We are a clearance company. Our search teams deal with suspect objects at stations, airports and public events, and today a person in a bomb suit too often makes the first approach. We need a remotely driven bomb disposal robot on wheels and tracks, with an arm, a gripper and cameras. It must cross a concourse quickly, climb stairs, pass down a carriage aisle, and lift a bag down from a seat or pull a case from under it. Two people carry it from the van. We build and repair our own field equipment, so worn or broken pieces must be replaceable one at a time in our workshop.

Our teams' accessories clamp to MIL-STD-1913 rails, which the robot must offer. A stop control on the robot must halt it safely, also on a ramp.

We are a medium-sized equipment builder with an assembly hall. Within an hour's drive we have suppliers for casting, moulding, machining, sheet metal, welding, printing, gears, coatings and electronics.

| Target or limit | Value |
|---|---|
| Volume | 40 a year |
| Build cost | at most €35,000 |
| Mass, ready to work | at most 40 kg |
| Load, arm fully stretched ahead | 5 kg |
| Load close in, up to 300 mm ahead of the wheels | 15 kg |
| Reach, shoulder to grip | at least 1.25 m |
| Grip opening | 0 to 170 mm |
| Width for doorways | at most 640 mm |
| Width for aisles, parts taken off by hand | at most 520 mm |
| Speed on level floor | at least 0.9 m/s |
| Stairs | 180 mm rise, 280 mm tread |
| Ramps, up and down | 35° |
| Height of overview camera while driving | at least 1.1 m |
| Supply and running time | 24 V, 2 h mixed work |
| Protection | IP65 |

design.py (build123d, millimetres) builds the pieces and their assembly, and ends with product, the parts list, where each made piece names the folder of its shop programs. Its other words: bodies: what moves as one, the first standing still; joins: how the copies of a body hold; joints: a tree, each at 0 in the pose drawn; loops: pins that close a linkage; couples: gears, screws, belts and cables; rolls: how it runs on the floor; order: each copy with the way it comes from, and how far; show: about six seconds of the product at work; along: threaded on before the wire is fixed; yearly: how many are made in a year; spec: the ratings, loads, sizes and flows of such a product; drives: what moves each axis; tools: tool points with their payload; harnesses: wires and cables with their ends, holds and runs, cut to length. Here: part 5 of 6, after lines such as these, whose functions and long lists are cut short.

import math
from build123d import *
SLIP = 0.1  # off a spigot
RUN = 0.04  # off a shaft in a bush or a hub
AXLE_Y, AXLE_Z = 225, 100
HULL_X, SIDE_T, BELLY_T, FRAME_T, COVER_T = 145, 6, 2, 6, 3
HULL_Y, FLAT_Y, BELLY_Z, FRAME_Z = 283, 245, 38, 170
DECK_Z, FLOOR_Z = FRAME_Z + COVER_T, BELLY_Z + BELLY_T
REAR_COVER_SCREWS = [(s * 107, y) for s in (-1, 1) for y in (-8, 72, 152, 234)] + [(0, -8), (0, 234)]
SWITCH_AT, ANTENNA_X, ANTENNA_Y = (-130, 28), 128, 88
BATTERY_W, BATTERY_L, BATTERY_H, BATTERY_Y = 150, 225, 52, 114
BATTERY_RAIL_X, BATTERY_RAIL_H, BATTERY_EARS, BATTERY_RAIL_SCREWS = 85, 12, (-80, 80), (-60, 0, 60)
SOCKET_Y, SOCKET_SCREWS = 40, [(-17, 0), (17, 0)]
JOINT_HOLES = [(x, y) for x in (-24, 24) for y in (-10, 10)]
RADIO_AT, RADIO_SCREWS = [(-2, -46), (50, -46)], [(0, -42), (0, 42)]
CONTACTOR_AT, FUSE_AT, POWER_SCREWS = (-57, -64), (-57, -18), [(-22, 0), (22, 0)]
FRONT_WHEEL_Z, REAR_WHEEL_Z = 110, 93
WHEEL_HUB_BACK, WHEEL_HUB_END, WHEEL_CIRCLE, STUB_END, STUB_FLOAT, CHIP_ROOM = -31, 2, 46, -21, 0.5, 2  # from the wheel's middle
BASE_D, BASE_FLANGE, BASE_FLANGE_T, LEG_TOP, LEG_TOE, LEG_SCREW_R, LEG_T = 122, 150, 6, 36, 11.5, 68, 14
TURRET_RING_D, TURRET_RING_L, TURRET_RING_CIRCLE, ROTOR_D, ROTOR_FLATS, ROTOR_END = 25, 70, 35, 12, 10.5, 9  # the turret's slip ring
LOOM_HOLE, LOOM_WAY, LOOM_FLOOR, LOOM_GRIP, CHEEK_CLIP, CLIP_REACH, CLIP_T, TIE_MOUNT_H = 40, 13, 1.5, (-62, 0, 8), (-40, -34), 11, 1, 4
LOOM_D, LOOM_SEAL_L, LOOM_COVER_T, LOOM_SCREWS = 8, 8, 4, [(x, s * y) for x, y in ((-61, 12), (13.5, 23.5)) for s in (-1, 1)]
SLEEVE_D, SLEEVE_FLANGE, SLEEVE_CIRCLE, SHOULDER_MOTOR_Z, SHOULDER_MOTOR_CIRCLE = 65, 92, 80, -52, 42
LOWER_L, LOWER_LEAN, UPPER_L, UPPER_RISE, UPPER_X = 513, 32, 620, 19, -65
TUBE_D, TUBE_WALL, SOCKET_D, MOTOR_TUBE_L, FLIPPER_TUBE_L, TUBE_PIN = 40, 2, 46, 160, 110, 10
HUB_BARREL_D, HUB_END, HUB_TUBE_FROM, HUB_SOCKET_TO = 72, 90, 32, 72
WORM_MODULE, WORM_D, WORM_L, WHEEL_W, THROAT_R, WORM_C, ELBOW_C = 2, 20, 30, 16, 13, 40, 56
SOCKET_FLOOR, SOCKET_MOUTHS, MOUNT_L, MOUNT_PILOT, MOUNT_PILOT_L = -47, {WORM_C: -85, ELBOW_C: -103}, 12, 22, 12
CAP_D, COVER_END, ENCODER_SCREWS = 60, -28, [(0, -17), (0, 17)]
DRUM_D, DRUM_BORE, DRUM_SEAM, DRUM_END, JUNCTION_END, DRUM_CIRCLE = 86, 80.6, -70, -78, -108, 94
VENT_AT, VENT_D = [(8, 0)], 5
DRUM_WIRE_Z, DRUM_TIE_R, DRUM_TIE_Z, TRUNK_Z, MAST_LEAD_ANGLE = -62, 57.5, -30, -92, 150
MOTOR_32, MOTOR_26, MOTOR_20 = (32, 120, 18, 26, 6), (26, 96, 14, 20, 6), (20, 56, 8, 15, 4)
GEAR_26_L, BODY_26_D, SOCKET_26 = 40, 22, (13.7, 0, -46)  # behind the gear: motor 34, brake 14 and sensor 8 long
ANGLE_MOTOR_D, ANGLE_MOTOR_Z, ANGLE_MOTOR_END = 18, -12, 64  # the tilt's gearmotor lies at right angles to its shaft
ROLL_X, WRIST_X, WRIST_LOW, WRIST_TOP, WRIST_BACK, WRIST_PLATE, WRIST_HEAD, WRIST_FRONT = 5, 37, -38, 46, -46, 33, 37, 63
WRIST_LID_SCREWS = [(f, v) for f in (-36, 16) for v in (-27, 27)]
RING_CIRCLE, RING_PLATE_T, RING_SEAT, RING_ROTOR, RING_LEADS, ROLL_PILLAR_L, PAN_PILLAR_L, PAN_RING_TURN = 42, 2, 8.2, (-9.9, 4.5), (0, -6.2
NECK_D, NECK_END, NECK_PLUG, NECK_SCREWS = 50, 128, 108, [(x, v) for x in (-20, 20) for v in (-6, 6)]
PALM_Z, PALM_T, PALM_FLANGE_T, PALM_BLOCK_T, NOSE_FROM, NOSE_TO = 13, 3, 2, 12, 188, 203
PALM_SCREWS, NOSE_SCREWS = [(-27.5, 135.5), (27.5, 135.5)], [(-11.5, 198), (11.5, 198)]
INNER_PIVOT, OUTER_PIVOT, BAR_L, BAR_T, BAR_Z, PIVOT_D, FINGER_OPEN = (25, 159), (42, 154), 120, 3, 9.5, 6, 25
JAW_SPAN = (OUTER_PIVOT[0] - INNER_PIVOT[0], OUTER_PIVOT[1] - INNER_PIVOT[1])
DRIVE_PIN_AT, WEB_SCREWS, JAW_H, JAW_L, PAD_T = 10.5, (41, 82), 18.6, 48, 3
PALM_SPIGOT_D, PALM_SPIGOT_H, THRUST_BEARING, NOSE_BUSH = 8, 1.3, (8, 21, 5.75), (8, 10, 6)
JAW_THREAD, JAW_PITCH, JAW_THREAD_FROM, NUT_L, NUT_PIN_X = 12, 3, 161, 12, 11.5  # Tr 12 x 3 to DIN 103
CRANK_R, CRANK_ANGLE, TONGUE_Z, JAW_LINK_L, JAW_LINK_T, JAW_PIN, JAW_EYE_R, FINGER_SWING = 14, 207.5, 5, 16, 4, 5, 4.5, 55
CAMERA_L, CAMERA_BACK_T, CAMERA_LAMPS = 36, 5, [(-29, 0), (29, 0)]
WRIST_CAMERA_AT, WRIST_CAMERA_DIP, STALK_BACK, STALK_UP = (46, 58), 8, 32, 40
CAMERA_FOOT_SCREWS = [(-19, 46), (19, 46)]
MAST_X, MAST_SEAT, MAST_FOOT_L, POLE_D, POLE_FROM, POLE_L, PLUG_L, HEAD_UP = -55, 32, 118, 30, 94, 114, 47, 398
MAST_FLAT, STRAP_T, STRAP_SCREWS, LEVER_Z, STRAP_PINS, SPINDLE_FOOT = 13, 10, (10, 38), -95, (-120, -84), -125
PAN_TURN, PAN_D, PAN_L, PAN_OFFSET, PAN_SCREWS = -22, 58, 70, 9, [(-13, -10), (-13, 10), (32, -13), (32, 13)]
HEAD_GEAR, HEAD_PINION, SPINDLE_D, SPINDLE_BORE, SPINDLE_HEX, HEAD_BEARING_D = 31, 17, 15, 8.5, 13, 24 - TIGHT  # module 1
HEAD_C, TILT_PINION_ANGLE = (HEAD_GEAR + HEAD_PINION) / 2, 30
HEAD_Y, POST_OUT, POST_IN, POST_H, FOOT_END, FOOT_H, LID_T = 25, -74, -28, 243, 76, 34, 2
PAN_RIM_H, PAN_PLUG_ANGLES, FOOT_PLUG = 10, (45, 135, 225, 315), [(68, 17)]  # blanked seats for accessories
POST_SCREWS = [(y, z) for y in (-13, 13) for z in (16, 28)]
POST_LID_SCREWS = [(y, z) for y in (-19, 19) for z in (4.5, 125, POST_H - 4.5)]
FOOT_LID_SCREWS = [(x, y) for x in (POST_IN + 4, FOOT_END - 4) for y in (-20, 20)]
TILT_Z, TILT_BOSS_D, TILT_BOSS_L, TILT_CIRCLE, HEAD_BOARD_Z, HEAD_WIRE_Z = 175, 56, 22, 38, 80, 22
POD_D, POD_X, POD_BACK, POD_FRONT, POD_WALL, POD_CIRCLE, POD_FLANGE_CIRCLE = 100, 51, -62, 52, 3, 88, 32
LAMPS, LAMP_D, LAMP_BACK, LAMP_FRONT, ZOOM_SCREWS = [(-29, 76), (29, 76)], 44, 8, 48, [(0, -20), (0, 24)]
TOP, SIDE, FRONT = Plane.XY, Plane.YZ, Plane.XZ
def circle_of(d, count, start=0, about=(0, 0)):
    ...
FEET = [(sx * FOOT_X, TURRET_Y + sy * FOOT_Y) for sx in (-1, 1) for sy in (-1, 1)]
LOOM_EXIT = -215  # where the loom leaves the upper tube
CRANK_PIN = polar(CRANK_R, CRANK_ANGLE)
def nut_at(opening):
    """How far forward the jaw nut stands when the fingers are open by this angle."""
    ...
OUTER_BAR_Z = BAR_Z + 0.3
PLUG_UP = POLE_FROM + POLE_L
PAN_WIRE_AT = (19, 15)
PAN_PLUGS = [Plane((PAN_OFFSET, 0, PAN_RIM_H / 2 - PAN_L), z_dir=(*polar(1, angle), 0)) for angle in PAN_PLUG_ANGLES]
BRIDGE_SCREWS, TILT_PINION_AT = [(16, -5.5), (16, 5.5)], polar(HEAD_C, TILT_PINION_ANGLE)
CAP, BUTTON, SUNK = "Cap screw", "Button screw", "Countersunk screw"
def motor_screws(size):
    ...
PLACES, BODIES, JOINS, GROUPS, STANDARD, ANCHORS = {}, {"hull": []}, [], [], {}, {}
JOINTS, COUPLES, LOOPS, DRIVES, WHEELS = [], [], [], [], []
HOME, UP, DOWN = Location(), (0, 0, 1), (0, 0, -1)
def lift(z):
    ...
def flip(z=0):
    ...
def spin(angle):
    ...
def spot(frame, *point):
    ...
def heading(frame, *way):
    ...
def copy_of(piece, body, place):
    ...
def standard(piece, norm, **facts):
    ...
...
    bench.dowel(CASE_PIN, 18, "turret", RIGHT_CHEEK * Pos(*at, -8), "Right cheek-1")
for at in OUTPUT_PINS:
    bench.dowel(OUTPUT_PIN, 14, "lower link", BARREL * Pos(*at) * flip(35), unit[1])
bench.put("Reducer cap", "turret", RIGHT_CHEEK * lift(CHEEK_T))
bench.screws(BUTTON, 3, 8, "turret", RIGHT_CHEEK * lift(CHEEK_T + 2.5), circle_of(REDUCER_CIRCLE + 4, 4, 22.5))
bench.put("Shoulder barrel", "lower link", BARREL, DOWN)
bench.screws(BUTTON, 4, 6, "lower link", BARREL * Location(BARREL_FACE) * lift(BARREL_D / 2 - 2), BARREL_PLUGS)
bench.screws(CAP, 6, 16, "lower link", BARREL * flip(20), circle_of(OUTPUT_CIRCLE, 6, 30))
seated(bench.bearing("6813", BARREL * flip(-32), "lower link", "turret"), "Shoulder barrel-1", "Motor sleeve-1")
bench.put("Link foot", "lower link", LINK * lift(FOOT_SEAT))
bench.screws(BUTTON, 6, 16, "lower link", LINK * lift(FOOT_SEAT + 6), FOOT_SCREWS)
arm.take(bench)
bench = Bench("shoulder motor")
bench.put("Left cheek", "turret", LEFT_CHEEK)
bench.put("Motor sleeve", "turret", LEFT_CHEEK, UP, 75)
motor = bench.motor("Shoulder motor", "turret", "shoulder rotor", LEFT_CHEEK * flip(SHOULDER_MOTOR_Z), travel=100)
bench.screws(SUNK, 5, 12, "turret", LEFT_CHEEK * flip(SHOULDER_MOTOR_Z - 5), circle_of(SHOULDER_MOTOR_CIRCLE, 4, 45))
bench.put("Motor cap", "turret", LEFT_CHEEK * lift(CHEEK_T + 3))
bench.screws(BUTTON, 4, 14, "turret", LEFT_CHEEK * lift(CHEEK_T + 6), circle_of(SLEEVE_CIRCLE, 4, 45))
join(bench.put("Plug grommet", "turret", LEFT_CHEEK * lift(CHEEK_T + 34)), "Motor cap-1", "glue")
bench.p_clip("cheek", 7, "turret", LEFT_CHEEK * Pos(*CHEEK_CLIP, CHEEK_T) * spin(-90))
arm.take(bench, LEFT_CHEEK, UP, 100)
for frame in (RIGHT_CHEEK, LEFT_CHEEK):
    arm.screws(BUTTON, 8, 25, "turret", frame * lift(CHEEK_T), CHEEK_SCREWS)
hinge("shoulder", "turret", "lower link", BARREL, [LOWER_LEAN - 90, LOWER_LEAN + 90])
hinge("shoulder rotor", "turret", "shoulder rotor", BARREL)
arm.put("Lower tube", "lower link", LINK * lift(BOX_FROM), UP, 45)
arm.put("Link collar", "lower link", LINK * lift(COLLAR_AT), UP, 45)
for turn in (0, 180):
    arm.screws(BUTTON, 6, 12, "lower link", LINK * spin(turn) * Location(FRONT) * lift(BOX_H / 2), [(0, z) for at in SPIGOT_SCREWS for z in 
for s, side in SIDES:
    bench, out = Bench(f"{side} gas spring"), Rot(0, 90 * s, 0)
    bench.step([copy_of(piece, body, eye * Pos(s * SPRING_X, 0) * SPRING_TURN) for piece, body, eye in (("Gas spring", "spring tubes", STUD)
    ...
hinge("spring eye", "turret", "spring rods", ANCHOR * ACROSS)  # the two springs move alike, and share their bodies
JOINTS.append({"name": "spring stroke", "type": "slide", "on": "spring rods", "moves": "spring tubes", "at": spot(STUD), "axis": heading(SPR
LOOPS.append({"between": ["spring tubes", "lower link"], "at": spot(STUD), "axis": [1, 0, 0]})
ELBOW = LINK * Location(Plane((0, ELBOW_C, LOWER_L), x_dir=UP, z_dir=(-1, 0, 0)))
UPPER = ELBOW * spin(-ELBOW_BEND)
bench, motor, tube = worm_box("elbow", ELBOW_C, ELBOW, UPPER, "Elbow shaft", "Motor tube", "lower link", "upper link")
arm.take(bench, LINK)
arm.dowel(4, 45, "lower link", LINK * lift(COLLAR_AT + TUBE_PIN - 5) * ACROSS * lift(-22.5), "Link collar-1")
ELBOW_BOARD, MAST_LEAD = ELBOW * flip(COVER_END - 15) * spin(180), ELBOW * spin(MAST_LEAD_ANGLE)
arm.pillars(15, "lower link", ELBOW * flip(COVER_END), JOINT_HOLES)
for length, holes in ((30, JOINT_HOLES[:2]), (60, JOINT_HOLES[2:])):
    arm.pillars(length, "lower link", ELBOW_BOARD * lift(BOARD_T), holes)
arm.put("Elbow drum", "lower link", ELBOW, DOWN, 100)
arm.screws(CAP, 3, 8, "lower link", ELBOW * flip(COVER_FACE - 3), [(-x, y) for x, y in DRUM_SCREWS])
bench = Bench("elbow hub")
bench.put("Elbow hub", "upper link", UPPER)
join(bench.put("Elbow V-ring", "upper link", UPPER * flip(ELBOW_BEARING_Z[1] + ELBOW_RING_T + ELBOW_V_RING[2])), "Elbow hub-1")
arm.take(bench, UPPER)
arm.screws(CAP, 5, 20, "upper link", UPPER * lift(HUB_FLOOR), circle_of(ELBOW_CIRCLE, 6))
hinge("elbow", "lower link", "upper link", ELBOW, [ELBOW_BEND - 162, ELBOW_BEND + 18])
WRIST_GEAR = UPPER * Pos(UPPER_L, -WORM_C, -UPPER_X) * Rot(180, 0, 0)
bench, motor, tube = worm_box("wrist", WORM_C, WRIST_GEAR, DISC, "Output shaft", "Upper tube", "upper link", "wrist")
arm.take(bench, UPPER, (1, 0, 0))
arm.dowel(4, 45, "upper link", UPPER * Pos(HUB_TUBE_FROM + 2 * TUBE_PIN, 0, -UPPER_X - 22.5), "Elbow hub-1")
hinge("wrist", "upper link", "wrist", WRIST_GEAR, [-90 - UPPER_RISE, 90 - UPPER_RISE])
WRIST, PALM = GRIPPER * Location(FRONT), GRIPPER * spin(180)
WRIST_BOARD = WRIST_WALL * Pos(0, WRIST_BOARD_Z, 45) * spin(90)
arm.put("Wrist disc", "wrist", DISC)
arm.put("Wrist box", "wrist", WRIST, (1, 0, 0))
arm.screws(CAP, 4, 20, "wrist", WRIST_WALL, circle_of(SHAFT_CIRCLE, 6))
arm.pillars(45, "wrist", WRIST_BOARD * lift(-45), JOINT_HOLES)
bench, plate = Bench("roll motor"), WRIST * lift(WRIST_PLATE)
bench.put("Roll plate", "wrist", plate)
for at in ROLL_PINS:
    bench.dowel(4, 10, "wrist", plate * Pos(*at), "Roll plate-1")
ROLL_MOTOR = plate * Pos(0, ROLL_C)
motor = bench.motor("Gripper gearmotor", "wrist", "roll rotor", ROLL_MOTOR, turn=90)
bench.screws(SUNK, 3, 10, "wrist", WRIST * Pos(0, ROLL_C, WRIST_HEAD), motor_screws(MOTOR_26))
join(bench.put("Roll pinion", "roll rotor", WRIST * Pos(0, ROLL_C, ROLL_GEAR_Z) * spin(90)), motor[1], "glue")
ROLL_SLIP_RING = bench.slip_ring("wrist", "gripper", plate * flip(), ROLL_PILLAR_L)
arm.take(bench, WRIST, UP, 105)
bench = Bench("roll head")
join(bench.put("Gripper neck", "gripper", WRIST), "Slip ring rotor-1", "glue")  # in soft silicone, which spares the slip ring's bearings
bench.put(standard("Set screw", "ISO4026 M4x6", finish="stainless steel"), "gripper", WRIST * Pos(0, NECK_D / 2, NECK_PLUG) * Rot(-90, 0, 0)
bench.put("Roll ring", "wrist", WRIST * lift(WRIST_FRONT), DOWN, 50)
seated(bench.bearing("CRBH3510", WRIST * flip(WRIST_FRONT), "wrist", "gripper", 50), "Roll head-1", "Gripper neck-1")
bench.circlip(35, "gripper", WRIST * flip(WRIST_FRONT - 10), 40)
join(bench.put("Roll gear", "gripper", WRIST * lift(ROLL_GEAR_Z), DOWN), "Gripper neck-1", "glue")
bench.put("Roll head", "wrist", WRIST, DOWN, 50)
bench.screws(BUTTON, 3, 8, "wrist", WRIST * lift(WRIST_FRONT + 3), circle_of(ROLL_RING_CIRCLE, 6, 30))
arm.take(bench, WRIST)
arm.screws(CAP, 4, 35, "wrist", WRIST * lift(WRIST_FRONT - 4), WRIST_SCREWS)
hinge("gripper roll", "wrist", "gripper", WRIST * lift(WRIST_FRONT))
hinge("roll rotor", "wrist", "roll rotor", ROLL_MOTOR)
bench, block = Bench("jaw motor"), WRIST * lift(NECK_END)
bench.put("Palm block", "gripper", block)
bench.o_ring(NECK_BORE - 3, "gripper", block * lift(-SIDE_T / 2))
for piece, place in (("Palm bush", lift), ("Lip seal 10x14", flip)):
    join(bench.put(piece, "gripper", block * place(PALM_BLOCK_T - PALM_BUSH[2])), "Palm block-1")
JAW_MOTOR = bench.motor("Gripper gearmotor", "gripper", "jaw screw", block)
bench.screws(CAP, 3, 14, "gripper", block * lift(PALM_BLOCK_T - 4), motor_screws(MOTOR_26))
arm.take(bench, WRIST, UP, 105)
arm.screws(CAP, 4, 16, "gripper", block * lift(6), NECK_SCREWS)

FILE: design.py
NUT_AT = nut_at(FINGER_OPEN)
bench = Bench("jaw screw")
bench.put("Jaw screw", "jaw screw", WRIST)
bench.put("Palm thrust bearing", "jaw screw", block * lift(PALM_BLOCK_T + RUN), DOWN)
arm.take(bench, WRIST)
arm.put("Jaw nut", "jaw nut", PALM * Pos(0, NUT_AT), (0, 1, 0))
bench, race = Bench("nose"), WRIST * flip(NOSE_FROM + THRUST_BEARING[2])
bench.put("Nose block", "gripper", WRIST * lift(NOSE_FROM))
join(bench.put("Nose bush", "gripper", race * lift(-NOSE_BUSH[2])), "Nose block-1")
bench.put("Thrust bearing", "gripper", race)
arm.take(bench, WRIST)


def palm_plate(face):
    arm.put("Palm plate", "gripper", face * lift(PALM_Z))
    arm.screws(BUTTON, 4, 10, "gripper", face * lift(PALM_Z + PALM_T), PALM_SCREWS + NOSE_SCREWS)


palm_plate(PALM * flip())
for side, half in (("left", PALM), ("right", PALM * flip())):
    finger, follower, jaw, link, bench = f"{side} finger", f"{side} outer bars", f"{side} jaw", f"{side} jaw links", Bench(f"{side} finger")
    inner, outer = (half * Pos(*pivot) * spin(-FINGER_OPEN) for pivot in (INNER_PIVOT, OUTER_PIVOT))
    knuckle = inner * Pos(0, BAR_L) * spin(FINGER_OPEN)
    steel = bench.put("Jaw", jaw, knuckle)
    join(bench.put("Jaw pad", jaw, knuckle * Location(SIDE) * lift(-INNER_PIVOT[0]), DOWN), steel, "glue")
    bars = Bench(f"{side} inner bars")
    bars.put("Finger web", finger, inner)
    first = bars.put("Inner bar", finger, inner * flip(-BAR_Z))
    crank = bars.put("Finger crank", finger, inner)
    pair = [first, bars.put("Inner bar", finger, inner * lift(BAR_Z))]
    for s in (-1, 1):
        bars.dowel(4, 24, finger, inner * Pos(0, s * DRIVE_PIN_AT, -12), crank, *pair)
    eye, cross = (Vector(spot(*at)) for at in ((inner, *CRANK_PIN, 0), (half, NUT_PIN_X, NUT_AT, 0)))
    along = Pos(eye) * spin(math.degrees(math.atan2(eye.X - cross.X, cross.Y - eye.Y)))
    links = [bars.put("Jaw link", link, along * face * lift(TONGUE_Z + SLIP), (0, 1, 0)) for face in (HOME, flip())]
    bars.dowel(JAW_PIN, 18, link, Pos(eye) * lift(-9), *links)
    rods = Bench(follower)
    rods.put("Bar spacer", follower, outer * Pos(0, BAR_L / 2))
    for face, bar in zip((flip(), HOME), pair):
        bars.screws(BUTTON, 5, 10, finger, inner * face * Pos(0, WEB_SCREWS[0], BAR_Z + BAR_T))
        bars.screws(SUNK, 3, 10, finger, inner * face * Pos(0, WEB_SCREWS[1], BAR_Z + BAR_T))
        rod = rods.put("Outer bar", follower, outer * face * lift(OUTER_BAR_Z))
        rods.screws(SUNK, 3, 10, follower, outer * face * Pos(0, BAR_L / 2, OUTER_BAR_Z + BAR_T))
        for group, body, frame, holder in ((bars, finger, inner * face * lift(BAR_Z), bar), (rods, follower, outer * face * lift(OUTER_BAR_Z), rod)):
            for bush in group.several("Pivot bush", body, frame, [(0, 0), (0, BAR_L)]):
                join(bush, holder)
    bench.take(bars, inner, (0, -1, 0))
    bench.take(rods, outer, (1, 0, 0))
    for pin in bench.several("Pivot pin", jaw, knuckle * (HOME if side == "left" else flip()), [(0, 0), (JAW_SPAN[0] * (1 if side == "left" else -1), JAW_SPAN[1])], travel=40):
        under = PLACES["Pivot pin"][int(pin.rpartition("-")[2]) - 1] * flip(-PALM_Z)
        join(pin, steel, "glue")
        bench.washer_screw("3x9", 3, 6, jaw, under)
    arm.take(bench, half, (1, 0, 0))
    arm.dowel(JAW_PIN, 18, link, Pos(cross) * lift(-9), *links)
    for pivot in (inner, outer):
        arm.dowel(PIVOT_D, 32, "gripper", Pos(*spot(pivot)) * lift(-PALM_Z - PALM_T), "Palm plate-1", "Palm plate-2")
    hinge("jaws" if side == "right" else finger, "gripper", finger, Pos(*spot(inner)), [-FINGER_OPEN, FINGER_SWING - FINGER_OPEN] if side == "right" else None)
    hinge(follower, "gripper", follower, Pos(*spot(outer)))
    hinge(jaw, finger, jaw, Pos(*spot(knuckle)))
    LOOPS.append({"between": [jaw, follower], "at": spot(knuckle, *JAW_SPAN, 0), "axis": list(UP)})
    hinge(link, finger, link, Pos(eye))
    LOOPS.append({"between": [link, "jaw nut"], "at": list(cross), "axis": list(UP)})
palm_plate(PALM)
JOINTS.append({"name": "jaw nut", "type": "slide", "on": "gripper", "moves": "jaw nut", "at": spot(WRIST, 0, 0, NUT_AT), "axis": heading(WRIST),
               "range": [round(nut_at(0) - NUT_AT - SLIP, 1), round(NOSE_FROM - NUT_L / 2 - NUT_AT, 1)]})
hinge("jaw screw", "gripper", "jaw screw", WRIST * lift(NUT_AT))
couple("jaw screw", "jaw nut", ["Jaw screw-1", "Jaw nut-1"], ratio=-360 / JAW_PITCH)
driven("jaws", JAW_MOTOR, 27, 34, 4.5)

CAMERA_FOOT = WRIST * Pos(0, WRIST_TOP, WRIST_CAMERA_AT[0])
STALK = WRIST * Pos(0, *WRIST_CAMERA_AT[::-1]) * Rot(WRIST_CAMERA_DIP, 0, 0)
WRIST_CAMERA = STALK * Pos(0, STALK_UP, -STALK_BACK)
arm.put("Camera foot", "wrist", CAMERA_FOOT, (0, 1, 0))
arm.screws(SUNK, 4, 12, "wrist", CAMERA_FOOT * Rot(-90, 0, 0) * lift(4), [(x, 0) for x, _ in CAMERA_FOOT_SCREWS])
bench = Bench("camera stalk")
bench.put("Camera stalk", "wrist", STALK)
small_camera(bench, "wrist camera", "wrist", WRIST_CAMERA)
join(bench.put("Bus grommet", "wrist", WRIST_CAMERA * flip(-6)), "Camera stalk-1", "glue")
arm.take(bench)
arm.put("Thumb screw", "wrist", STALK * Location(SIDE) * flip(-7), UP, 25)

# Mast and head: 31:17 spur pairs
MAST = Pos(*spot(UPPER, 0, 0, -MAST_X)) * lift(MAST_SEAT)
PLUG, SPINDLE = MAST * lift(PLUG_UP), MAST * lift(HEAD_UP)
HEAD = SPINDLE * spin(PAN_TURN)
INSIDE_POST = HEAD * Pos(POST_IN, 0, 0) * Rot(0, -90, 0)
TILT, POD, HEAD_BOARD = INSIDE_POST * Pos(TILT_Z, 0), HEAD * Pos(POD_X, 0, TILT_Z) * Location(FRONT), INSIDE_POST * Pos(HEAD_BOARD_Z, 0, 9)
arm.put("Mast foot", "upper link", MAST)
arm.screws(CAP, 8, 40, "upper link", MAST * lift(30))
join(arm.put("Mast pole", "upper link", MAST * lift(POLE_FROM)), "Mast foot-1", "glue")
arm.screws(BUTTON, 5, 8, "upper link", MAST * Pos(0, 20, POLE_FROM + 12) * Rot(-90, 0, 0))
join(arm.put("Pole plug", "upper link", PLUG), "Mast pole-1", "glue")
arm.put("Eye bolt", "upper link", PLUG * lift(16) * Location(SIDE) * flip(-14))
STRAP = PLUG * Location(SIDE) * lift(MAST_FLAT)
arm.put("Mast strap", "upper link", STRAP)
arm.screws(SUNK, 5, 16, "upper link", STRAP * lift(STRAP_T), [(0, z) for z in STRAP_SCREWS])
for z in STRAP_PINS:
    arm.dowel(4, 14, "upper link", SPINDLE * lift(z) * Location(SIDE) * lift(MAST_FLAT - 4), "Mast strap-1")
arm.put("Pan spindle", "upper link", SPINDLE, (-1, 0, 0))
arm.put("Clamp lever", "upper link", SPINDLE * lift(LEVER_Z) * Location(SIDE) * lift(MAST_FLAT + STRAP_T))
first = arm.bearing("6802", SPINDLE * lift(-PAN_L), "head", "upper link", 90)
arm.put("Pan housing", "head", HEAD, UP, 90)
for pair in (first, arm.bearing("6802", SPINDLE * lift(-5), "head", "upper link")):
    seated(pair, "Pan housing-1", "Pan spindle-1")
for plane in PAN_PLUGS:
    arm.put("Set screw", "head", HEAD * Location(plane) * lift(PAN_D / 2 - 1), UP, 10)
bench, PAN_MOTOR, pinion_turn = Bench("head foot"), HEAD * Pos(HEAD_C, 0), PAN_TURN * HEAD_GEAR / HEAD_PINION
bench.put("Head foot", "head", HEAD)
bench.screws(BUTTON, 3, 5, "head", HEAD * Location(FRONT) * lift(HEAD_Y), FOOT_PLUG)
join(bench.put("Collar grommet", "head", HEAD * Pos(*PAN_WIRE_AT, 3)), "Head foot-1", "glue")
motor = bench.motor("Head gearmotor", "head", "pan rotor", PAN_MOTOR, turn=pinion_turn)
bench.screws(SUNK, 2, 8, "head", PAN_MOTOR * lift(3), motor_screws(MOTOR_20))
arm.take(bench, travel=70)
arm.screws(SUNK, 3, 10, "head", HEAD * lift(3), PAN_SCREWS)
join(arm.put("Head pinion", "pan rotor", PAN_MOTOR * lift(4) * spin(pinion_turn)), motor[1])
arm.put("Head gear", "upper link", SPINDLE * lift(4))
arm.circlip(12, "upper link", SPINDLE * lift(10))
PAN_SLIP_RING = arm.slip_ring("head", "upper link", HEAD * lift(3) * spin(PAN_RING_TURN + 180), PAN_PILLAR_L)
join("Slip ring rotor-2", "Pan spindle-1", "glue")  # in soft silicone
hinge("pan", "upper link", "head", SPINDLE, [-180 - PAN_TURN, 180 - PAN_TURN])
hinge("pan rotor", "head", "pan rotor", PAN_MOTOR)
couple("pan rotor", "pan", ["Head pinion-1", "Head gear-1"], ratio=HEAD_GEAR / HEAD_PINION)
driven("pan", motor, 1, 1.5, 45, brake=False)  # 0.6 N m x 31 / 17 x 0.95

arm.put("Head post", "head", HEAD, (-1, 0, 0))
arm.screws(BUTTON, 4, 10, "head", INSIDE_POST * lift(3), [(z, y) for y, z in POST_SCREWS])
join(arm.put("Head grommet", "head", INSIDE_POST * Pos(HEAD_WIRE_Z, 0, 3), UP, 60), "Head post-1", "glue")
arm.tie_mount("mast", "Head post-1", "head", INSIDE_POST * Pos(44, HEAD_Y - 2, 27) * Rot(90, 0, 0), path=[heading(HEAD, 0, -8, 0), heading(INSIDE_POST, 0, 0, 40)])
arm.tie_mount("zoom camera", "Head post-1", "head", INSIDE_POST * Pos(141, 2 - HEAD_Y, 31) * Rot(-90, 0, 0), path=[heading(HEAD, 0, 8, 0), heading(INSIDE_POST, 0, 0, 40)])
tilt_boss = Bench("tilt boss")  # its bearings are pressed on in turn, as on the axles, with an anvil in the empty pod behind the shaft's flange
tilt_boss.put("Tilt boss", "head", TILT * flip())
seated(tilt_boss.bearing("6802", TILT * flip(5 - TILT_BOSS_L), "head", "camera"), "Tilt boss-1", "Tilt shaft-1")
bench, face = Bench("camera pod"), POD * lift(POD_FRONT)
bench.put("Camera pod", "camera", POD)
for frame, across in ((face, POD_CIRCLE), (POD * Location(SIDE) * flip(-POD_D / 2), POD_FLANGE_CIRCLE)):
    for insert in bench.several(standard("Insert", "INSERT M3x6"), "camera", frame, circle_of(across, 4, 45)):
        join(insert, "Camera pod-1")
for lamp in bench.several("Lamp", "camera", POD * lift(24), LAMPS, travel=30):
    join(lamp, "Camera pod-1", "glue")
bench.put("Tilt shaft", "camera", TILT)
bench.screws(SUNK, 3, 12, "camera", TILT * lift(-TILT_BOSS_L - 1), circle_of(POD_FLANGE_CIRCLE, 4, 45))
bench.take(tilt_boss, TILT)
seated(bench.bearing("6802", TILT * lift(-5), "head", "camera"), "Tilt boss-1", "Tilt shaft-1")
bench.put("Zoom camera", "camera", POD, UP, 90)
bench.screws(CAP, 3, 10, "camera", POD * Location(FRONT) * lift(31), ZOOM_SCREWS)
arm.take(bench, TILT, DOWN)
arm.screws(SUNK, 3, 10, "head", TILT * lift(3), circle_of(TILT_CIRCLE, 4, 45))
arm.put("Head gear", "camera", TILT * lift(4), UP, 50)
arm.circlip(12, "camera", TILT * lift(10))

bench, bridge, pinion_turn = Bench("tilt motor"), TILT * Pos(*TILT_PINION_AT, 3), TILT_PINION_ANGLE * (1 + HEAD_GEAR / HEAD_PINION)
TILT_MOTOR = bridge * flip(11)
bench.put("Tilt bridge", "head", bridge)
motor = bench.motor("Tilt gearmotor", "head", "tilt rotor", TILT_MOTOR, turn=-pinion_turn)
bench.screws(SUNK, 2, 8, "head", TILT_MOTOR * lift(3), motor_screws(MOTOR_20))
join(bench.put("Head pinion", "tilt rotor", bridge * lift(1) * spin(pinion_turn), DOWN), motor[1])
arm.take(bench, TILT)
arm.screws(CAP, 3, 14, "head", bridge * lift(11), BRIDGE_SCREWS)
arm.pillars(6, "head", HEAD_BOARD * lift(-6), JOINT_HOLES)
arm.board("Small joint board", "head", HEAD_BOARD, JOINT_HOLES)
hinge("tilt", "head", "camera", TILT, [-45, 90])
hinge("tilt rotor", "head", "tilt rotor", bridge * lift(11))
couple("tilt rotor", "tilt", ["Head pinion-2", "Head gear-2"], ratio=-HEAD_GEAR / HEAD_PINION)
driven("tilt", motor, 1, 1.5, 45, brake=False)

# Once the looms are in: lids and split grommets. The looms are threaded through the drum's lid and the encoder cap while these hang loose
join(arm.put("Pod window", "camera", face), "Pod bezel-1", "glue")
arm.put("Pod bezel", "camera", face)
arm.screws(CAP, 3, 12, "camera", face * lift(6), circle_of(POD_CIRCLE, 4, 45))
for piece, body, frame, holes in (("Post lid", "head", HEAD * Location(SIDE) * flip(POST_OUT), POST_LID_SCREWS), ("Foot lid", "head", HEAD * lift(FOOT_H), FOOT_LID_SCREWS),
                                  ("Wrist lid", "wrist", WRIST * Location(SIDE) * lift(WRIST_X), [(v, f) for f, v in WRIST_LID_SCREWS]),
                                  ("Hub lid", "upper link", UPPER * lift(HUB_END), circle_of(56, 4, 45))):
    arm.put(piece, body, frame)
    arm.screws(BUTTON, 3, 8, body, frame * lift(LID_T), holes)
arm.put("Encoder cap", "upper link", WRIST_GEAR * lift(COVER_END), DOWN)
arm.screws(BUTTON, 3, 30, "upper link", WRIST_GEAR * flip(COVER_END - 22), JOINT_HOLES)
arm.put("Drum lid", "lower link", ELBOW, DOWN)
for z, holes in ((JUNCTION_END, JOINT_HOLES[:2]), (DRUM_END, JOINT_HOLES[2:])):
    arm.screws(BUTTON, 3, 8, "lower link", ELBOW * flip(z), holes)
for piece, body, wall, frame in (("Vent", "lower link", "Drum lid-1", ELBOW * Pos(*VENT_AT[0]) * flip(JUNCTION_END)),
                                 ("Trunk grommet", "lower link", "Drum lid-1", ELBOW * Pos(-6, 0, TRUNK_Z) * Rot(0, -90, 0)),
                                 ("Lead grommet", "lower link", "Elbow drum-1", ELBOW * Pos(-DRUM_D / 2, 0, DRUM_WIRE_Z) * Rot(0, -90, 0)),
                                 ("Bus grommet", "lower link", "Elbow drum-1", MAST_LEAD * Pos(DRUM_D / 2, 0, DRUM_WIRE_Z) * ACROSS),
                                 ("Tube grommet", "upper link", "Upper tube-1", WRIST_GEAR * Pos(LOOM_EXIT, TUBE_D / 2 - WORM_C) * Rot(-90, 0, 0)),
                                 ("Cap grommet", "upper link", "Encoder cap-1", WRIST_GEAR * Pos(-CAP_D / 2, 0, COVER_END - 15) * Rot(0, -90, 0)),
                                 ("Pole grommet", "upper link", "Pole plug-1", PLUG * lift(PLUG_L)),
                                 ("Spindle grommet", "upper link", "Pan spindle-1", SPINDLE * flip(SPINDLE_FOOT)),
                                 ("Bus grommet", "wrist", "Wrist box-1", WRIST * Pos(24, 0) * flip(WRIST_BACK))):
    join(arm.put(piece, body, frame, UP, 8), wall, "glue")
robot.take(arm, travel=140)
robot.screws(CAP, 6, 20, "hull", lift(DECK_Z + LEG_TOE), FEET)

# Once the arm is plugged in through the rear hatch: cover, battery and wheels
bench, BATTERY, BATTERY_SOCKET = Bench("rear cover"), Pos(0, BATTERY_Y, DECK_Z), Pos(0, SOCKET_Y, FRAME_Z)
bench.put("Rear cover", "hull", lift(FRAME_Z))
for turn in (180, 0):
    bench.put("Battery rail", "hull", BATTERY * spin(turn) * Pos(BATTERY_RAIL_X, 0))
bench.screws(BUTTON, 4, 12, "hull", BATTERY * flip(-COVER_T), [(s * BATTERY_RAIL_X, y) for s in (-1, 1) for y in BATTERY_RAIL_SCREWS])
bench.put("Battery socket", "hull", BATTERY_SOCKET, DOWN)
bench.screws(BUTTON, 3, 6, "hull", BATTERY_SOCKET * flip(-3), SOCKET_SCREWS)
robot.take(bench)
robot.screws(BUTTON, 4, 8, "hull", lift(DECK_Z), REAR_COVER_SCREWS, travel=70)
robot.put("Battery", "hull", BATTERY)
robot.several("Battery screw", "hull", BATTERY * lift(BATTERY_RAIL_H + 10), [(s * BATTERY_RAIL_X, y) for s in (-1, 1) for y in BATTERY_EARS], travel=25)
for s, side in SIDES:
    for body, frame in ((f"{side} drive", axle_frame(s, AXLE_Y) * lift(REAR_WHEEL_Z)), (f"{side} front axle", axle_frame(s, -AXLE_Y) * lift(FRONT_WHEEL_Z))):
        bench = Bench(f"{body} wheel")
        rim, tyre = bench.step([copy_of("Rim", body, frame), copy_of("Tyre", body, frame)], frame)
        bench.put("Wheel hub", body, frame, DOWN, 60)
        bench.screws(BUTTON, 5, 12, body, frame * lift(3), circle_of(WHEEL_CIRCLE, 5, 36))
        robot.take(bench, frame, UP, 70)
        join(robot.put("Lock pin", body, frame * lift(WHEEL_HUB_END), UP, 100), AXLES[body], "snap")
        WHEELS.append([body, tyre])

# ---------------------------------------------------------------- wiring
# The sockets of the boards: x, y and turn; and their pins
MAIN_SOCKETS = {"J1": (-54, -3, 90), "J2": (-36, 28, 180), "J3": (16.3, 28, 180), "J4": (40.6, 28, 180), "J5": (40.5, -32, -90), "J6": (16, -32, -90), "J7": (-36, -32, 0), "J8": (-15, -32, 0),
                "J9": (55, -10, -90), "J10": (-55, 19, 90), "J11": (36, 0, 0)}
DRIVE_SOCKETS = {"J1": (-8, -26.5, 0), "J2": (-2, 26, 0), "J3": (15.5, 27, 90)}
JOINT_SOCKETS = {"J1": (0, 17, 90), "J2": (-9.6, -19, 0), "J3": (9.6, -19, 0), "J4": (-13.5, 0, 180), "J5": (13.5, 0, 0)}
SMALL_SOCKETS = {"J1": (0, 16, 0), "J2": (-9.6, -16, 0), "J3": (9.6, -16, 0), "J4": (-15, 4, 90), "J5": (15, 4, 90)}
FEED = ("+24V", "+24V", "+24V", "CANH", "+24V_RUN", "GND", "GND", "GND", "CANL", None)
TRUNK = ("+24V", "+24V", "+24V", "CANH", "VIDEO+", "GND", "GND", "GND", "CANL", "VIDEO-")
BUS = ("+24V", "GND", "CANH", "CANL", "VIDEO+", "VIDEO-")
DUMP, THERMISTOR, STOP = ("+24V", "DUMP"), ("HEAT", "GND"), ("+24V", None, "+24V_RUN")
PHASES, SENSORS = ("U", "V", "W"), ("+24V_BRAKE", "BRAKE", "+3V3", "GND", "H1", "H2", "H3", "ANGLE")


def axis_nets(channel):
    return "+3V3", f"ANGLE{channel}", "GND", None, f"M{channel}1", f"BRAKE{channel}", "GND", f"M{channel}2"


def small_axis_nets(channel):
    return f"M{channel}1", f"M{channel}2", "+3V3", f"ANGLE{channel}", "GND", f"BRAKE{channel}"


# Amps at rated torque; a travel motor's peak is 20. A small brake takes 0.1, and a small camera 0.15
TRAVEL_AMPS, SHOULDER_AMPS, WORM_AMPS, TURRET_AMPS, GRIPPER_AMPS, HEAD_AMPS, DUMP_AMPS, BRAKE_AMPS = 10.5, 4, 4.1, 1.7, 0.85, 0.6, 7.8, 0.3
WRIST_AMPS = 2 * (GRIPPER_AMPS + 0.1) + 0.15
HULL_AMPS = WORM_AMPS + TURRET_AMPS + 2 * (0.1 + 0.15)
ARM_AMPS = 2 * (WORM_AMPS + 0.1) + WRIST_AMPS + HEAD_AMPS
# Rails, all 24 V from the battery (25.2 V, 18 Ah; 44 A with every drive at its rating) by the 50 A fuse and the contactor, and by blade fuses on the main board:
#   J2, J4  20 A   drive boards 1 and 3: travel motors (10.5 A, 20 at the peak, on plugs for 30) and their Hall sensors, by "left travel" and "right travel"
#   J3      7.5 A  drive board 2: shoulder motor (4 A), Hall sensors and angle sensor, by "arm feed", the turret's slip ring and "arm".
#                  It limits the motor to 3 A at most, trimmed on a torque arm with the gears warm, so that the joint stalls within the reducer's repeated peak
#   J5      10 A   joint board 1 (6.3 A): flipper motor, brake and encoder, turret motor, brake and sensor, front and rear cameras, each by its own lead
#   J6      15 A   joint board 2 (11 A), the same way: elbow motor, brake and encoder by "elbow", those of the wrist by "upper link"; from there, by resettable fuses,
#                  small joint board 1, by "upper link": roll motor and brake, jaw motor and brake over the slip ring, wrist camera;
#                  small joint board 2, by "mast", the pan's slip ring and "head": pan and tilt motors, zoom camera and its lamps
#   J7, J8  2 A    data radio and video radio, each with a coax to its antenna
#   J9             brake resistor (7.8 A at 30.5 V), by "brake resistor".
#                  Its thermistor is on J11, and the robot slows down as it nears 85 C
#   J10     2 A    over the stop switch's second contact: +24V_RUN, which feeds the travel and shoulder brakes, and enables the drive boards' bridges by gates
# The joint boards limit each motor to 5 A, the small ones to 1.1 A. The brakes have a 1 A fuse on the drive boards, and protected outputs on the others.
# Each board makes its own 3.3 V for sensors. The red stop switch's first contact carries the contactor's coil (2 A fuse), and its second +24V_RUN: downhill too,
# the bridges are off and the brakes close without any controller, so nothing feeds the rails, and the other drives' brakes close as well.
# CAN has 120 ohm on the main board, and 240 at each far end, in wrist and head. One camera at a time drives the video pair, which ends in 100 ohm.
HARNESSES = []
COLOURS = {"+24V": "red", "GND": "black", "CANH": "yellow", "CANL": "green", "VIDEO+": "white", "VIDEO-": "grey", "+3V3": "orange", "+24V_BRAKE": "red", "+24V_RUN": "orange", "BRAKE": "violet"}
HULL_DONE, ARM_DONE = "Antenna-2", "Small joint board-2"
LEFT, RIGHT, BACK = (-1, 0, 0), (1, 0, 0), (0, 1, 0)
MOTOR_TAIL = SOCKET_FLOOR - MOUNT_L - MOTOR_32[1]


def via(frame, *points):
    return [spot(frame, *point) for point in points]


def plug(card, ref, **facts):
    return {"board": card, "ref": ref, "keyed": "by the colour of its housing", **facts}


def threaded_plug(card, ref, **facts):
    return plug(card, ref, fitted_in_place=True, **facts)


def lead(copy, frame, at, out, by="lead", **facts):
    return {"on": copy, "by": by, "at": spot(frame, *at), "out": heading(frame, *out), **facts}


def hold(frame, at, along, **how):
    return {"at": spot(frame, *at), "along": heading(frame, *along), **how}


def tied(name, across, **how):
    mount, place = ANCHORS[name]
    return hold(place, (0, 0, TIE_MOUNT_H + across / 2), RIGHT, tie=mount, **how)


def clipped(name, **how):
    clip, place = ANCHORS[name]
    return hold(place, (0, 0, 0), RIGHT, by=clip, **how)

def encoder_pads(copy, frame, at, out, **facts):
    return lead(copy, frame, at, out, "solder", pitch=1.5, row=heading(frame, *BACK), **facts)


def wires(a, pins, b, amps, gauge=22, only=None, rail=None, kind=None, first=1):
    """One wire a pin; supply and motor wires share the current, and the others are thin. first: the pin at b that pin 1 at a leads to."""
    found = []
    for k, net in enumerate(pins, 1):
        if net and (not only or k in only):
            strong = pins == DUMP or net in PHASES or net[0] == "M" or net in ("+24V", "GND") and "CANH" in pins
            size = f"{kind or f'AWG{gauge if strong else 26} silicone'} {COLOURS.get(net, 'brown' if strong else 'blue')}"
            thin = BRAKE_AMPS if net in ("+24V_RUN", *SENSORS[:2]) else 0.1
            found.append([f"+24V_{rail}>+24V" if rail and net == "+24V" else net, f"{a}.{k}", f"{b}.{k + first - 1}", size, amps / pins.count(net) if strong else thin])
    return found


def harness(name, after, ends, runs, cores, holds=None):
    """CAN and video each run as a twisted pair."""
    pairs = [pair for nets in (BUS[2:4], BUS[4:]) if (pair := [core for core in cores if core[0] in nets])]
    cables = [{"kind": "2x0.14 twisted pair robot cable", "d": 2, "from": pair[0][1].split(".")[0], "to": pair[0][2].split(".")[0],
               "cores": [[net, a.split(".")[1], b.split(".")[1], COLOURS[net], amps] for net, a, b, _, amps in pair]} for pair in pairs]
    HARNESSES.append({"name": name, "after": after, "ends": ends, "holds": holds or {}, "runs": runs, "wires": [core for core in cores if core[0] not in BUS[2:]], "cables": cables})


def jumper(name, after, a, b, run, cores, sleeve=False, **holds):
    harness(name, after, {"a": a, "b": b}, [sleeved("a", *run, "b") if sleeve else ["a", *run, "b"]], cores, holds)


def sleeved(*run):
    return {"via": list(run), "cover": "sleeve"}


def worm_wires(card, channel):
    return wires(card, axis_nets(channel), "motor", WORM_AMPS, only=(5, 6, 7, 8)) + wires(card, axis_nets(channel), "encoder", WORM_AMPS, only=(1, 2, 3))


# Supply and stop circuit
FUSE, CONTACTOR = ON_TRAY * Pos(*FUSE_AT, 18), ON_TRAY * Pos(*CONTACTOR_AT, 28)
jumper("battery plus", HULL_DONE, lead("Battery socket-1", BATTERY_SOCKET, (0, -6, -12), DOWN), lead("Fuse holder-1", FUSE, (9, 6, 0), UP, "spade 9.5"),
       [150, [-4, 28, 112], [-24, 4, 100], [-44, -8, 114]], [["BATTERY", "a.1", "b.1", "AWG10 silicone red", 44]])
jumper("fused plus", HULL_DONE, lead("Fuse holder-1", FUSE, (9, -6, 0), UP, "spade 9.5"), lead("Contactor-1", CONTACTOR, (9, 0, 0), UP, "spade 9.5"),
       [78, [-48, -42, 112]], [["FUSED", "a.1", "b.1", "AWG10 silicone red", 44]])
harness("supply", HULL_DONE, {"main": plug("Main board-1", "J1"), "plus": lead("Contactor-1", CONTACTOR, (-10, 6, 0), UP, "spade 9.5"), "minus": lead("Battery socket-1", BATTERY_SOCKET, (-4, 5, -12), DOWN)},
        [["main", 165, [-85, 35, 116], [-72, -40, 118], "plus"], ["main", 160, [-72, 60, 120], [-22, 56, 114], "minus"]],
        [["+24V", "main.2", "plus.1", "AWG10 silicone red", 44], ["GND", "main.1", "minus.1", "AWG10 silicone black", 44]])
harness("stop circuit", HULL_DONE,
        {"switch": lead("Main switch-1", SWITCH, (6, 0, -11), RIGHT), "fuse": lead("Fuse holder-1", FUSE, (-6, 0, 0), UP, "spade 4.8"),
         "coil": lead("Contactor-1", CONTACTOR, (-7, -8, 0), UP, "spade 4.8", pitch=9, row=list(RIGHT)), "minus": lead("Battery socket-1", BATTERY_SOCKET, (-7, -2, -12), DOWN),
         "main": plug("Main board-1", "J10")},
        [["switch", 22, "frame", 75, [-72, 20, 156], "fork"], ["fork", 60, "fuse"], ["fork", 100, [-62, -50, 130], [-64, -72, 112], "coil"], ["fork", 120, [-45, 5, 112], [-14, 36, 128], "minus"],
         ["frame", 135, [-84, 42, 156], [-86, 76, 128], "main"]],
        [["CONTROL", "fuse.1", "switch.1", "AWG20 silicone red", 0.2], ["COIL", "switch.2", "coil.1", "AWG20 silicone violet", 0.2], ["GND", "coil.2", "minus.1", "AWG20 silicone black", 0.2],
         ["+24V_J10", "main.1", "switch.3", "AWG22 silicone red", 3 * BRAKE_AMPS], ["+24V_RUN", "switch.4", "main.3", "AWG22 silicone orange", 3 * BRAKE_AMPS]],
        {"frame": tied("switch", 4.6), "fork": hold(HOME, (-63, -8, 135), (0, -0.6, -0.8))})

# Hull
for k, (ref, run, amps) in enumerate((("J2", [60, [-68, 102, 100]], TRAVEL_AMPS), ("J3", [60, [-11, 102, 100]], SHOULDER_AMPS), ("J4", [85, [32, 102, 104]], TRAVEL_AMPS)), 1):
    jumper(f"drive feed {k}", HULL_DONE, plug("Main board-1", ref), plug(f"Drive board-{k}", "J1"), run, wires("a", FEED, "b", amps, 18, rail=ref))
for s, side in SIDES:
    card = f"Drive board-{2 + s}"
    harness(f"{side} travel", HULL_DONE,
            {"phases": plug(card, "J2"), "sensors": plug(card, "J3"), "motor": lead(f"Travel motor-{(3 + s) // 2}", Pos(0, AXLE_Y, AXLE_Z), (37 * s, -24, 32), (0, -0.6, 0.8))},
            [["phases", 108, [60 * s, 163, 122], [46 * s, 176, 147], "motor"], ["sensors", 115 + 5 * s, [58 * s + 15, 166, 120], [46 * s + 4, 180, 145], "motor"]],
            wires("phases", PHASES, "motor", TRAVEL_AMPS, 14) + wires("sensors", SENSORS[:-1], "motor", 0, first=4))
jumper("hull bus", HULL_DONE, plug("Main board-1", "J5"), plug("Joint board-1", "J1"), [75, [29, 44, 88]], wires("a", TRUNK, "b", HULL_AMPS, rail="J5"))
harness("brake resistor", HULL_DONE, {"dump": plug("Main board-1", "J9"), "heat": plug("Main board-1", "J11"), "resistor": lead("Brake resistor-1", RESISTOR, (16, 30, 16), BACK)},
        [["dump", 150, [25, 30, 108], [20, -30, 86], "radio", 90, [14, -110, 66], "resistor"], ["heat", 150, [10, 44, 100], [16, 0, 96], [17, -34, 82], "radio"]],
        wires("dump", DUMP, "resistor", DUMP_AMPS, 18, rail="J9") + wires("heat", THERMISTOR, "resistor", 0, first=3), {"radio": tied("brake resistor", 4.6)})
for s, radio, ref, at, bus, coax in ((-1, "Data radio-1", "J7", RADIO_AT[0], [100, [-34, 6, 86]], [190, [-90, 34, 150], [-20, -24, 135], [-8, -40, 100]]),
                                     (1, "Video radio-1", "J8", RADIO_AT[1], [135, [0, 8, 92]], [155, [98, 30, 135], [62, -8, 102], [48, -34, 100]])):
    top, number = ON_TRAY * Pos(*at, 18), (3 + s) // 2
    jumper(f"radio {number}", HULL_DONE, plug("Main board-1", ref), lead(radio, top, (0, 28, 0), UP, "JST XH 6", row=list(RIGHT)), bus, wires("a", BUS, "b", 0.25, 24, rail=ref))
    jumper(f"antenna {number}", HULL_DONE, lead(f"Antenna-{number}", HOME, (s * (ANTENNA_X - 6), ANTENNA_Y, 157), (-s, 0, 0)), lead(radio, top, (-6, 6, 0), UP, "SMA"),
           [47, [107 * s, 82, 160], "frame", *coax], [], frame=tied(f"antenna {number}", 2))
    HARNESSES[-1]["cables"] = [{"kind": "coax RG178", "d": 1.8, "from": "a", "to": "b"}]
for k, (frame, ref, run) in enumerate(((FRONT_CAMERA, "J2", [160, [76, 48, 105], [32, 25, 150], "frame", 239, [22, -100, 148], [20, -185, 138], [0, -222, 134]]),
                                       (REAR_CAMERA, "J3", [230, [78, 85, 115], [16, 190, 156], "frame", 105, [10, 252, 146], [4, 264, 120], [0, 276, 104]])), 1):
    jumper(f"hull camera {k}", HULL_DONE, threaded_plug("Joint board-1", ref), lead(f"Camera module-{k}", frame, (0, 0, CAMERA_BACK_T + 12), DOWN), run, wires("a", BUS, "b", 0.15, rail=ref),
           sleeve=True, frame=tied(f"hull camera {k}", 4.6))
harness("flippers", HULL_DONE,
        {"card": plug("Joint board-1", "J4"), "motor": lead(FLIPPER_MOTOR[0], FLIPPER_BOX, (MOTOR_TAIL, -WORM_C, 0), LEFT), "encoder": encoder_pads("Encoder-1", FLIPPER_BOX, (-20, 0, COVER_END - 3.5), LEFT)},
        [["card", 90, [66, 44, 122], "motor"], ["card", 140, [50, 32, 90], [31, -20, 84], "radio", 85, [36, -110, 92], "encoder"]], worm_wires("card", "A"),
        {"radio": tied("flippers", 2.4)})
jumper("turret", "@arm", plug("Joint board-1", "J5"), lead("Turret gearmotor-1", TURRET_MOTOR, (-15, 0, -99), LEFT),
       [200, [48, 66, 108], [12, -10, 102], "radio", 95, [8, -116, 70]], wires("a", axis_nets("B"), "b", TURRET_AMPS), radio=tied("turret", 4.2))
harness("arm feed", "@arm",
        {"main": threaded_plug("Main board-1", "J6"), "phases": threaded_plug("Drive board-2", "J2"), "sensors": threaded_plug("Drive board-2", "J3"),
         "ring": lead("Turret slip ring-1", UNDER_BASE, (0, 0, -TURRET_RING_L), DOWN)},
        [["main", 60, [-17, 14, 96], "fork"], ["phases", 50, [-1, 168, 106], "drive"], ["sensors", 70, [13, 168, 102], "drive"], sleeved("drive", 160, [2, 60, 116], "fork"), ["fork", 65, "radio"],
         ["radio", 90, *via(BASE, (-15, 38, -97), (-3, 8, -92)), "ring"]],
        wires("main", TRUNK, "ring", ARM_AMPS, rail="J6") + wires("phases", PHASES, "ring", SHOULDER_AMPS, 18, first=11) + wires("sensors", SENSORS, "ring", 0, first=14),
        {"drive": hold(HOME, (3, 140, 118), (0, -1, 0)), "fork": hold(HOME, (-22, -10, 98), (0, -0.8, -0.6)), "radio": tied("arm", LOOM_D + 1)})

# The arm's loom is the leads of the slip ring's rotor, so nothing twists in the turret. It is laid before the loom cover goes on; sleeved, it loops past the shoulder
harness("arm", "@turret plate",
        {"ring": lead("Turret slip ring rotor-1", BASE, (0, 0, ROTOR_END), UP), "elbow": threaded_plug("Joint board-2", "J1", after=ARM_DONE),
         "motor": lead("Shoulder motor-1", LEFT_CHEEK, (0, 0, SHOULDER_MOTOR_Z + 90), UP, "push-pull 12", after=ARM_DONE, fitted_in_place=True)},
        [["ring", 105, *via(BASE, (0, 0, 34), (-8, 0, 53), (-38, 0, 58)), "plate"],
         sleeved("plate", 150, *via(SHOULDER, (-90, -2, -63), (-128, -2, -48), (-142, 0, -18), (-130, 0, 0)), "motor"),
         sleeved("plate", 100, *via(SHOULDER, (-80, 10, -62), (-78, 40, -62), (-62, 51, -50)), "cheek"),
         sleeved("cheek", 600, *via(SHOULDER, (-64, 50, 10), (-70, 14, 70)), *via(LINK, (-45, -62, 105), (20, -66, 130), (62, -28, 175), (52, -5, 270), (36, 0, 335)), "link"),
         sleeved("link", 175, *via(LINK, (36, 6, 420), (84, 44, 452), (92, ELBOW_C, 486)), "box"), ["box", 100, *via(ELBOW, (12, 6, -97), (24, 1, -96), (14, -4, -84), (8, -12, -74)), "elbow"]],
        wires("elbow", TRUNK, "ring", ARM_AMPS) + wires("motor", PHASES + SENSORS, "ring", SHOULDER_AMPS, 20, first=11),
        {"plate": hold(TURRET, LOOM_GRIP, LEFT, by="Loom seal-1"), "cheek": clipped("cheek", after=ARM_DONE),
         "link": hold(LINK, (23.6, 0, 385), UP, tie="Motor tube-1", after=ARM_DONE), "box": hold(ELBOW, (-4.8, 0, TRUNK_Z), RIGHT, by="Trunk grommet-1")})
harness("elbow", ARM_DONE,
        {"card": threaded_plug("Joint board-2", "J4"), "motor": lead("Elbow gearmotor-1", ELBOW, (MOTOR_TAIL, -ELBOW_C, 0), LEFT), "encoder": encoder_pads("Encoder-2", ELBOW, (-20, 0, COVER_END - 3.5), LEFT, after="Encoder-2")},
        [["card", 70, *via(ELBOW, (-24, -5, -68), (-35.5, -6, -54), (-34.5, -2, -38)), "encoder"], ["card", 36, *via(ELBOW, (-24, 1, -69)), "drum"],
         sleeved("drum", 133, *via(ELBOW, (-64, -4, -54), (-104, -20, -22)), "tube"),
         sleeved("tube", 107, *via(ELBOW, (-170, -29, 0), (-188, -22, 0), (-195, -34, 0), (-194, -50, 0)), "motor")],
        worm_wires("card", "A"), {"drum": hold(ELBOW, (-41.7, 0, DRUM_WIRE_Z), LEFT, by="Lead grommet-1"), "tube": hold(ELBOW, (-137, -33.7, 0), LEFT, tie="Motor tube-1")})
harness("upper link", ARM_DONE,
        {"bus": threaded_plug("Joint board-2", "J3"), "card": threaded_plug("Joint board-2", "J5"), "wrist": threaded_plug("Small joint board-1", "J1"),
         "motor": lead("Worm gearmotor-2", WRIST_GEAR, (MOTOR_TAIL, -WORM_C, 0), LEFT), "encoder": encoder_pads("Encoder-3", WRIST_GEAR, (12, 10, COVER_END - 7), DOWN)},
        [["bus", 44, *via(ELBOW, (6, 11, -65), (1, 2, -57)), "eye"], ["card", 41, *via(ELBOW, (8, 0, -67), (1, 0, -59)), "eye"],
         ["eye", 495, *via(UPPER, (0, 0, -30), (0, 0, 40), (10, 0, 61), (60, 0, -UPPER_X)), "fork"], ["fork", 78, "motor"],
         ["fork", 48, *via(WRIST_GEAR, (LOOM_EXIT - 6, -34, 0)), "exit"], sleeved("exit", 115, *via(WRIST_GEAR, (LOOM_EXIT + 14, -3, 0), (-170, -13, 0)), "tube"),
         sleeved("tube", 115, *via(WRIST_GEAR, (-90, -11, -16), (-52, 0, -41)), "cap"), ["cap", 50, *via(WRIST_GEAR, (-8, 8, -44), (6, 11, -44)), "encoder"],
         ["cap", 162, *via(WRIST_GEAR, (-5, 0, -42), (0, 0, -30), (0, 0, 40)), "wrist eye"], ["wrist eye", 36, *via(WRIST_BOARD, (0, 1, 13), (0, 8, 19)), "wrist"]],
        wires("bus", BUS, "wrist", WRIST_AMPS, rail="J3") + worm_wires("card", "B"),
        {"eye": hold(ELBOW_BOARD, (0, 0, 0.6), DOWN, by="Board grommet-1"), "fork": hold(WRIST_GEAR, (LOOM_EXIT - 35, -WORM_C, 0), RIGHT),
         "exit": hold(WRIST_GEAR, (LOOM_EXIT, TUBE_D / 2 - 1 - WORM_C, 0), BACK, by="Tube grommet-1"), "tube": hold(WRIST_GEAR, (-124, -16.8, 0), RIGHT, tie="Upper tube-1"),
         "cap": hold(WRIST_GEAR, (-29, 0, COVER_END - 15), RIGHT, by="Cap grommet-1"), "wrist eye": hold(WRIST_BOARD, (0, 0, 0.6), UP, by="Wrist grommet-1")})

# Wrist
jumper("roll", ARM_DONE, plug("Small joint board-1", "J4"), lead("Gripper gearmotor-1", ROLL_MOTOR, SOCKET_26, DOWN, "JST PHD 2x3", row=heading(WRIST, *BACK), after="Gripper gearmotor-1"),
       [60, *via(WRIST, (31, 2, -27), (27, 20, -33), (16, 28, -27))], wires("a", small_axis_nets("A"), "b", GRIPPER_AMPS, 26))
jumper("jaws", ARM_DONE, plug("Small joint board-1", "J5"), lead("Slip ring-1", ROLL_SLIP_RING, RING_LEADS, (0, -1, 0)),
       [70, *via(WRIST, (32, -13, 10), (22, -26, 12), (6, -24, 11))], wires("a", small_axis_nets("B"), "b", GRIPPER_AMPS, 26))
# The rotor's leads reach 50 mm out of the neck. They are plugged in there, and the motor goes in with one turn, which winds the slack round it
jumper("jaw motor", "@roll head", lead("Slip ring rotor-1", ROLL_SLIP_RING, (0, 0, RING_ROTOR[1]), UP),
       lead(JAW_MOTOR[0], WRIST * lift(NECK_END), SOCKET_26, DOWN, "JST PHD 2x3", row=heading(WRIST, *BACK), fitted_in_place=True),
       [150, *via(WRIST, (0, -6, 29.8), (0, -12.2, 36), (0, -12.2, 60), (13.5, -4, 68), (0, 15, 69), (-15, 0, 70), (0, -15, 71), (11, -9, 72))],
       wires("a", small_axis_nets("B"), "b", GRIPPER_AMPS, kind="AWG28 PTFE"))
harness("wrist camera", ARM_DONE, {"a": threaded_plug("Small joint board-1", "J2"), "b": lead("Camera module-3", WRIST_CAMERA, (0, 0, CAMERA_BACK_T + 12), DOWN)},
        [["a", 42, *via(WRIST, (33, 13, -22), (27, 3, -34)), "wall"], sleeved("wall", 190, *via(WRIST, (25, 14, -63), (22, 56, -52)), *via(WRIST_CAMERA, (2, -4, -24), (0, 0, -6)), "b")],
        wires("a", BUS, "b", 0.15), {"wall": hold(WRIST, (24, 0, WRIST_BACK + 1.5), DOWN, by="Bus grommet-3")})

# Mast and head
harness("mast", ARM_DONE, {"a": threaded_plug("Joint board-2", "J2"), "b": lead("Slip ring rotor-2", PAN_SLIP_RING, (0, 0, RING_ROTOR[1]), UP)},
        [["a", 36, *via(ELBOW, (-15, 18, -64), (-27, 17, -64)), "drum"], sleeved("drum", 46, *via(MAST_LEAD, (57, 0, -56), (61, 0, -42)), "side"),
         sleeved("side", 295, *via(MAST_LEAD, (61, 0, 20), (60, 0, 65), (38, 0, 104)), *via(MAST, (-58, 0, -15), (-30, 0, 16)), "foot"),
         sleeved("foot", 238, *via(MAST, (-14, 0, 76), (0, 0, 110), (0, 0, PLUG_UP)), "spindle"), ["spindle", 136, "b"]],
        wires("a", BUS, "b", HEAD_AMPS, rail="J2"),
        {"drum": hold(MAST_LEAD, (41.7, 0, DRUM_WIRE_Z), RIGHT, by="Bus grommet-2"), "side": hold(MAST_LEAD, (DRUM_TIE_R + 2.8, 0, DRUM_TIE_Z), UP, tie="Elbow drum-1"),
         "foot": hold(MAST, (-18.8, 0, 50), UP, tie="Mast foot-1"), "spindle": hold(SPINDLE, (0, 0, SPINDLE_FOOT + 1), UP, by="Spindle grommet-1")})
jumper("head", ARM_DONE, lead("Slip ring-2", PAN_SLIP_RING, RING_LEADS, (0, -1, 0)), threaded_plug("Small joint board-2", "J1"),
       [70, *via(HEAD, (-22, -2, 21)), *via(INSIDE_POST, (27, 10, 16)), "post", 50, *via(INSIDE_POST, (72, 17, 35))], wires("a", BUS, "b", HEAD_AMPS), post=tied("mast", 4.6))
jumper("pan", ARM_DONE, threaded_plug("Small joint board-2", "J4"), lead("Head gearmotor-1", PAN_MOTOR * spin(108), (9, 0, 4 - MOTOR_20[1]), RIGHT),
       [110, *via(INSIDE_POST, (52, 2, 33), (30, 0, 18)), *via(HEAD, (-24, 2, 25), (-12, 14, 26)), "foot", 100, *via(HEAD, (17, 17, 18), (*PAN_WIRE_AT, 2), (18, 18, -42))],
       wires("a", small_axis_nets("A")[:5], "b", 0.1, 26), foot=hold(HEAD, (4, 21.3, 26), RIGHT, by="tape", on="Head foot-1"))
jumper("tilt", ARM_DONE, plug("Small joint board-2", "J5"), lead("Tilt gearmotor-1", TILT_MOTOR, (ANGLE_MOTOR_END, -4, ANGLE_MOTOR_Z), RIGHT), [50, *via(INSIDE_POST, (104, 5, 34))], wires("a", small_axis_nets("B")[:5], "b", 0.1, 26))
jumper("zoom camera", ARM_DONE, threaded_plug("Small joint board-2", "J3"), lead("Zoom camera-1", POD, (-22, 0, 0), LEFT),
       [65, *via(INSIDE_POST, (100, -13, 32), (124, -11, 31)), "post", 125, *via(TILT, (-10, -6, 30), (0, 0, 14), (0, 0, -30))], wires("a", BUS, "b", 0.4), post=tied("zoom camera", 4))
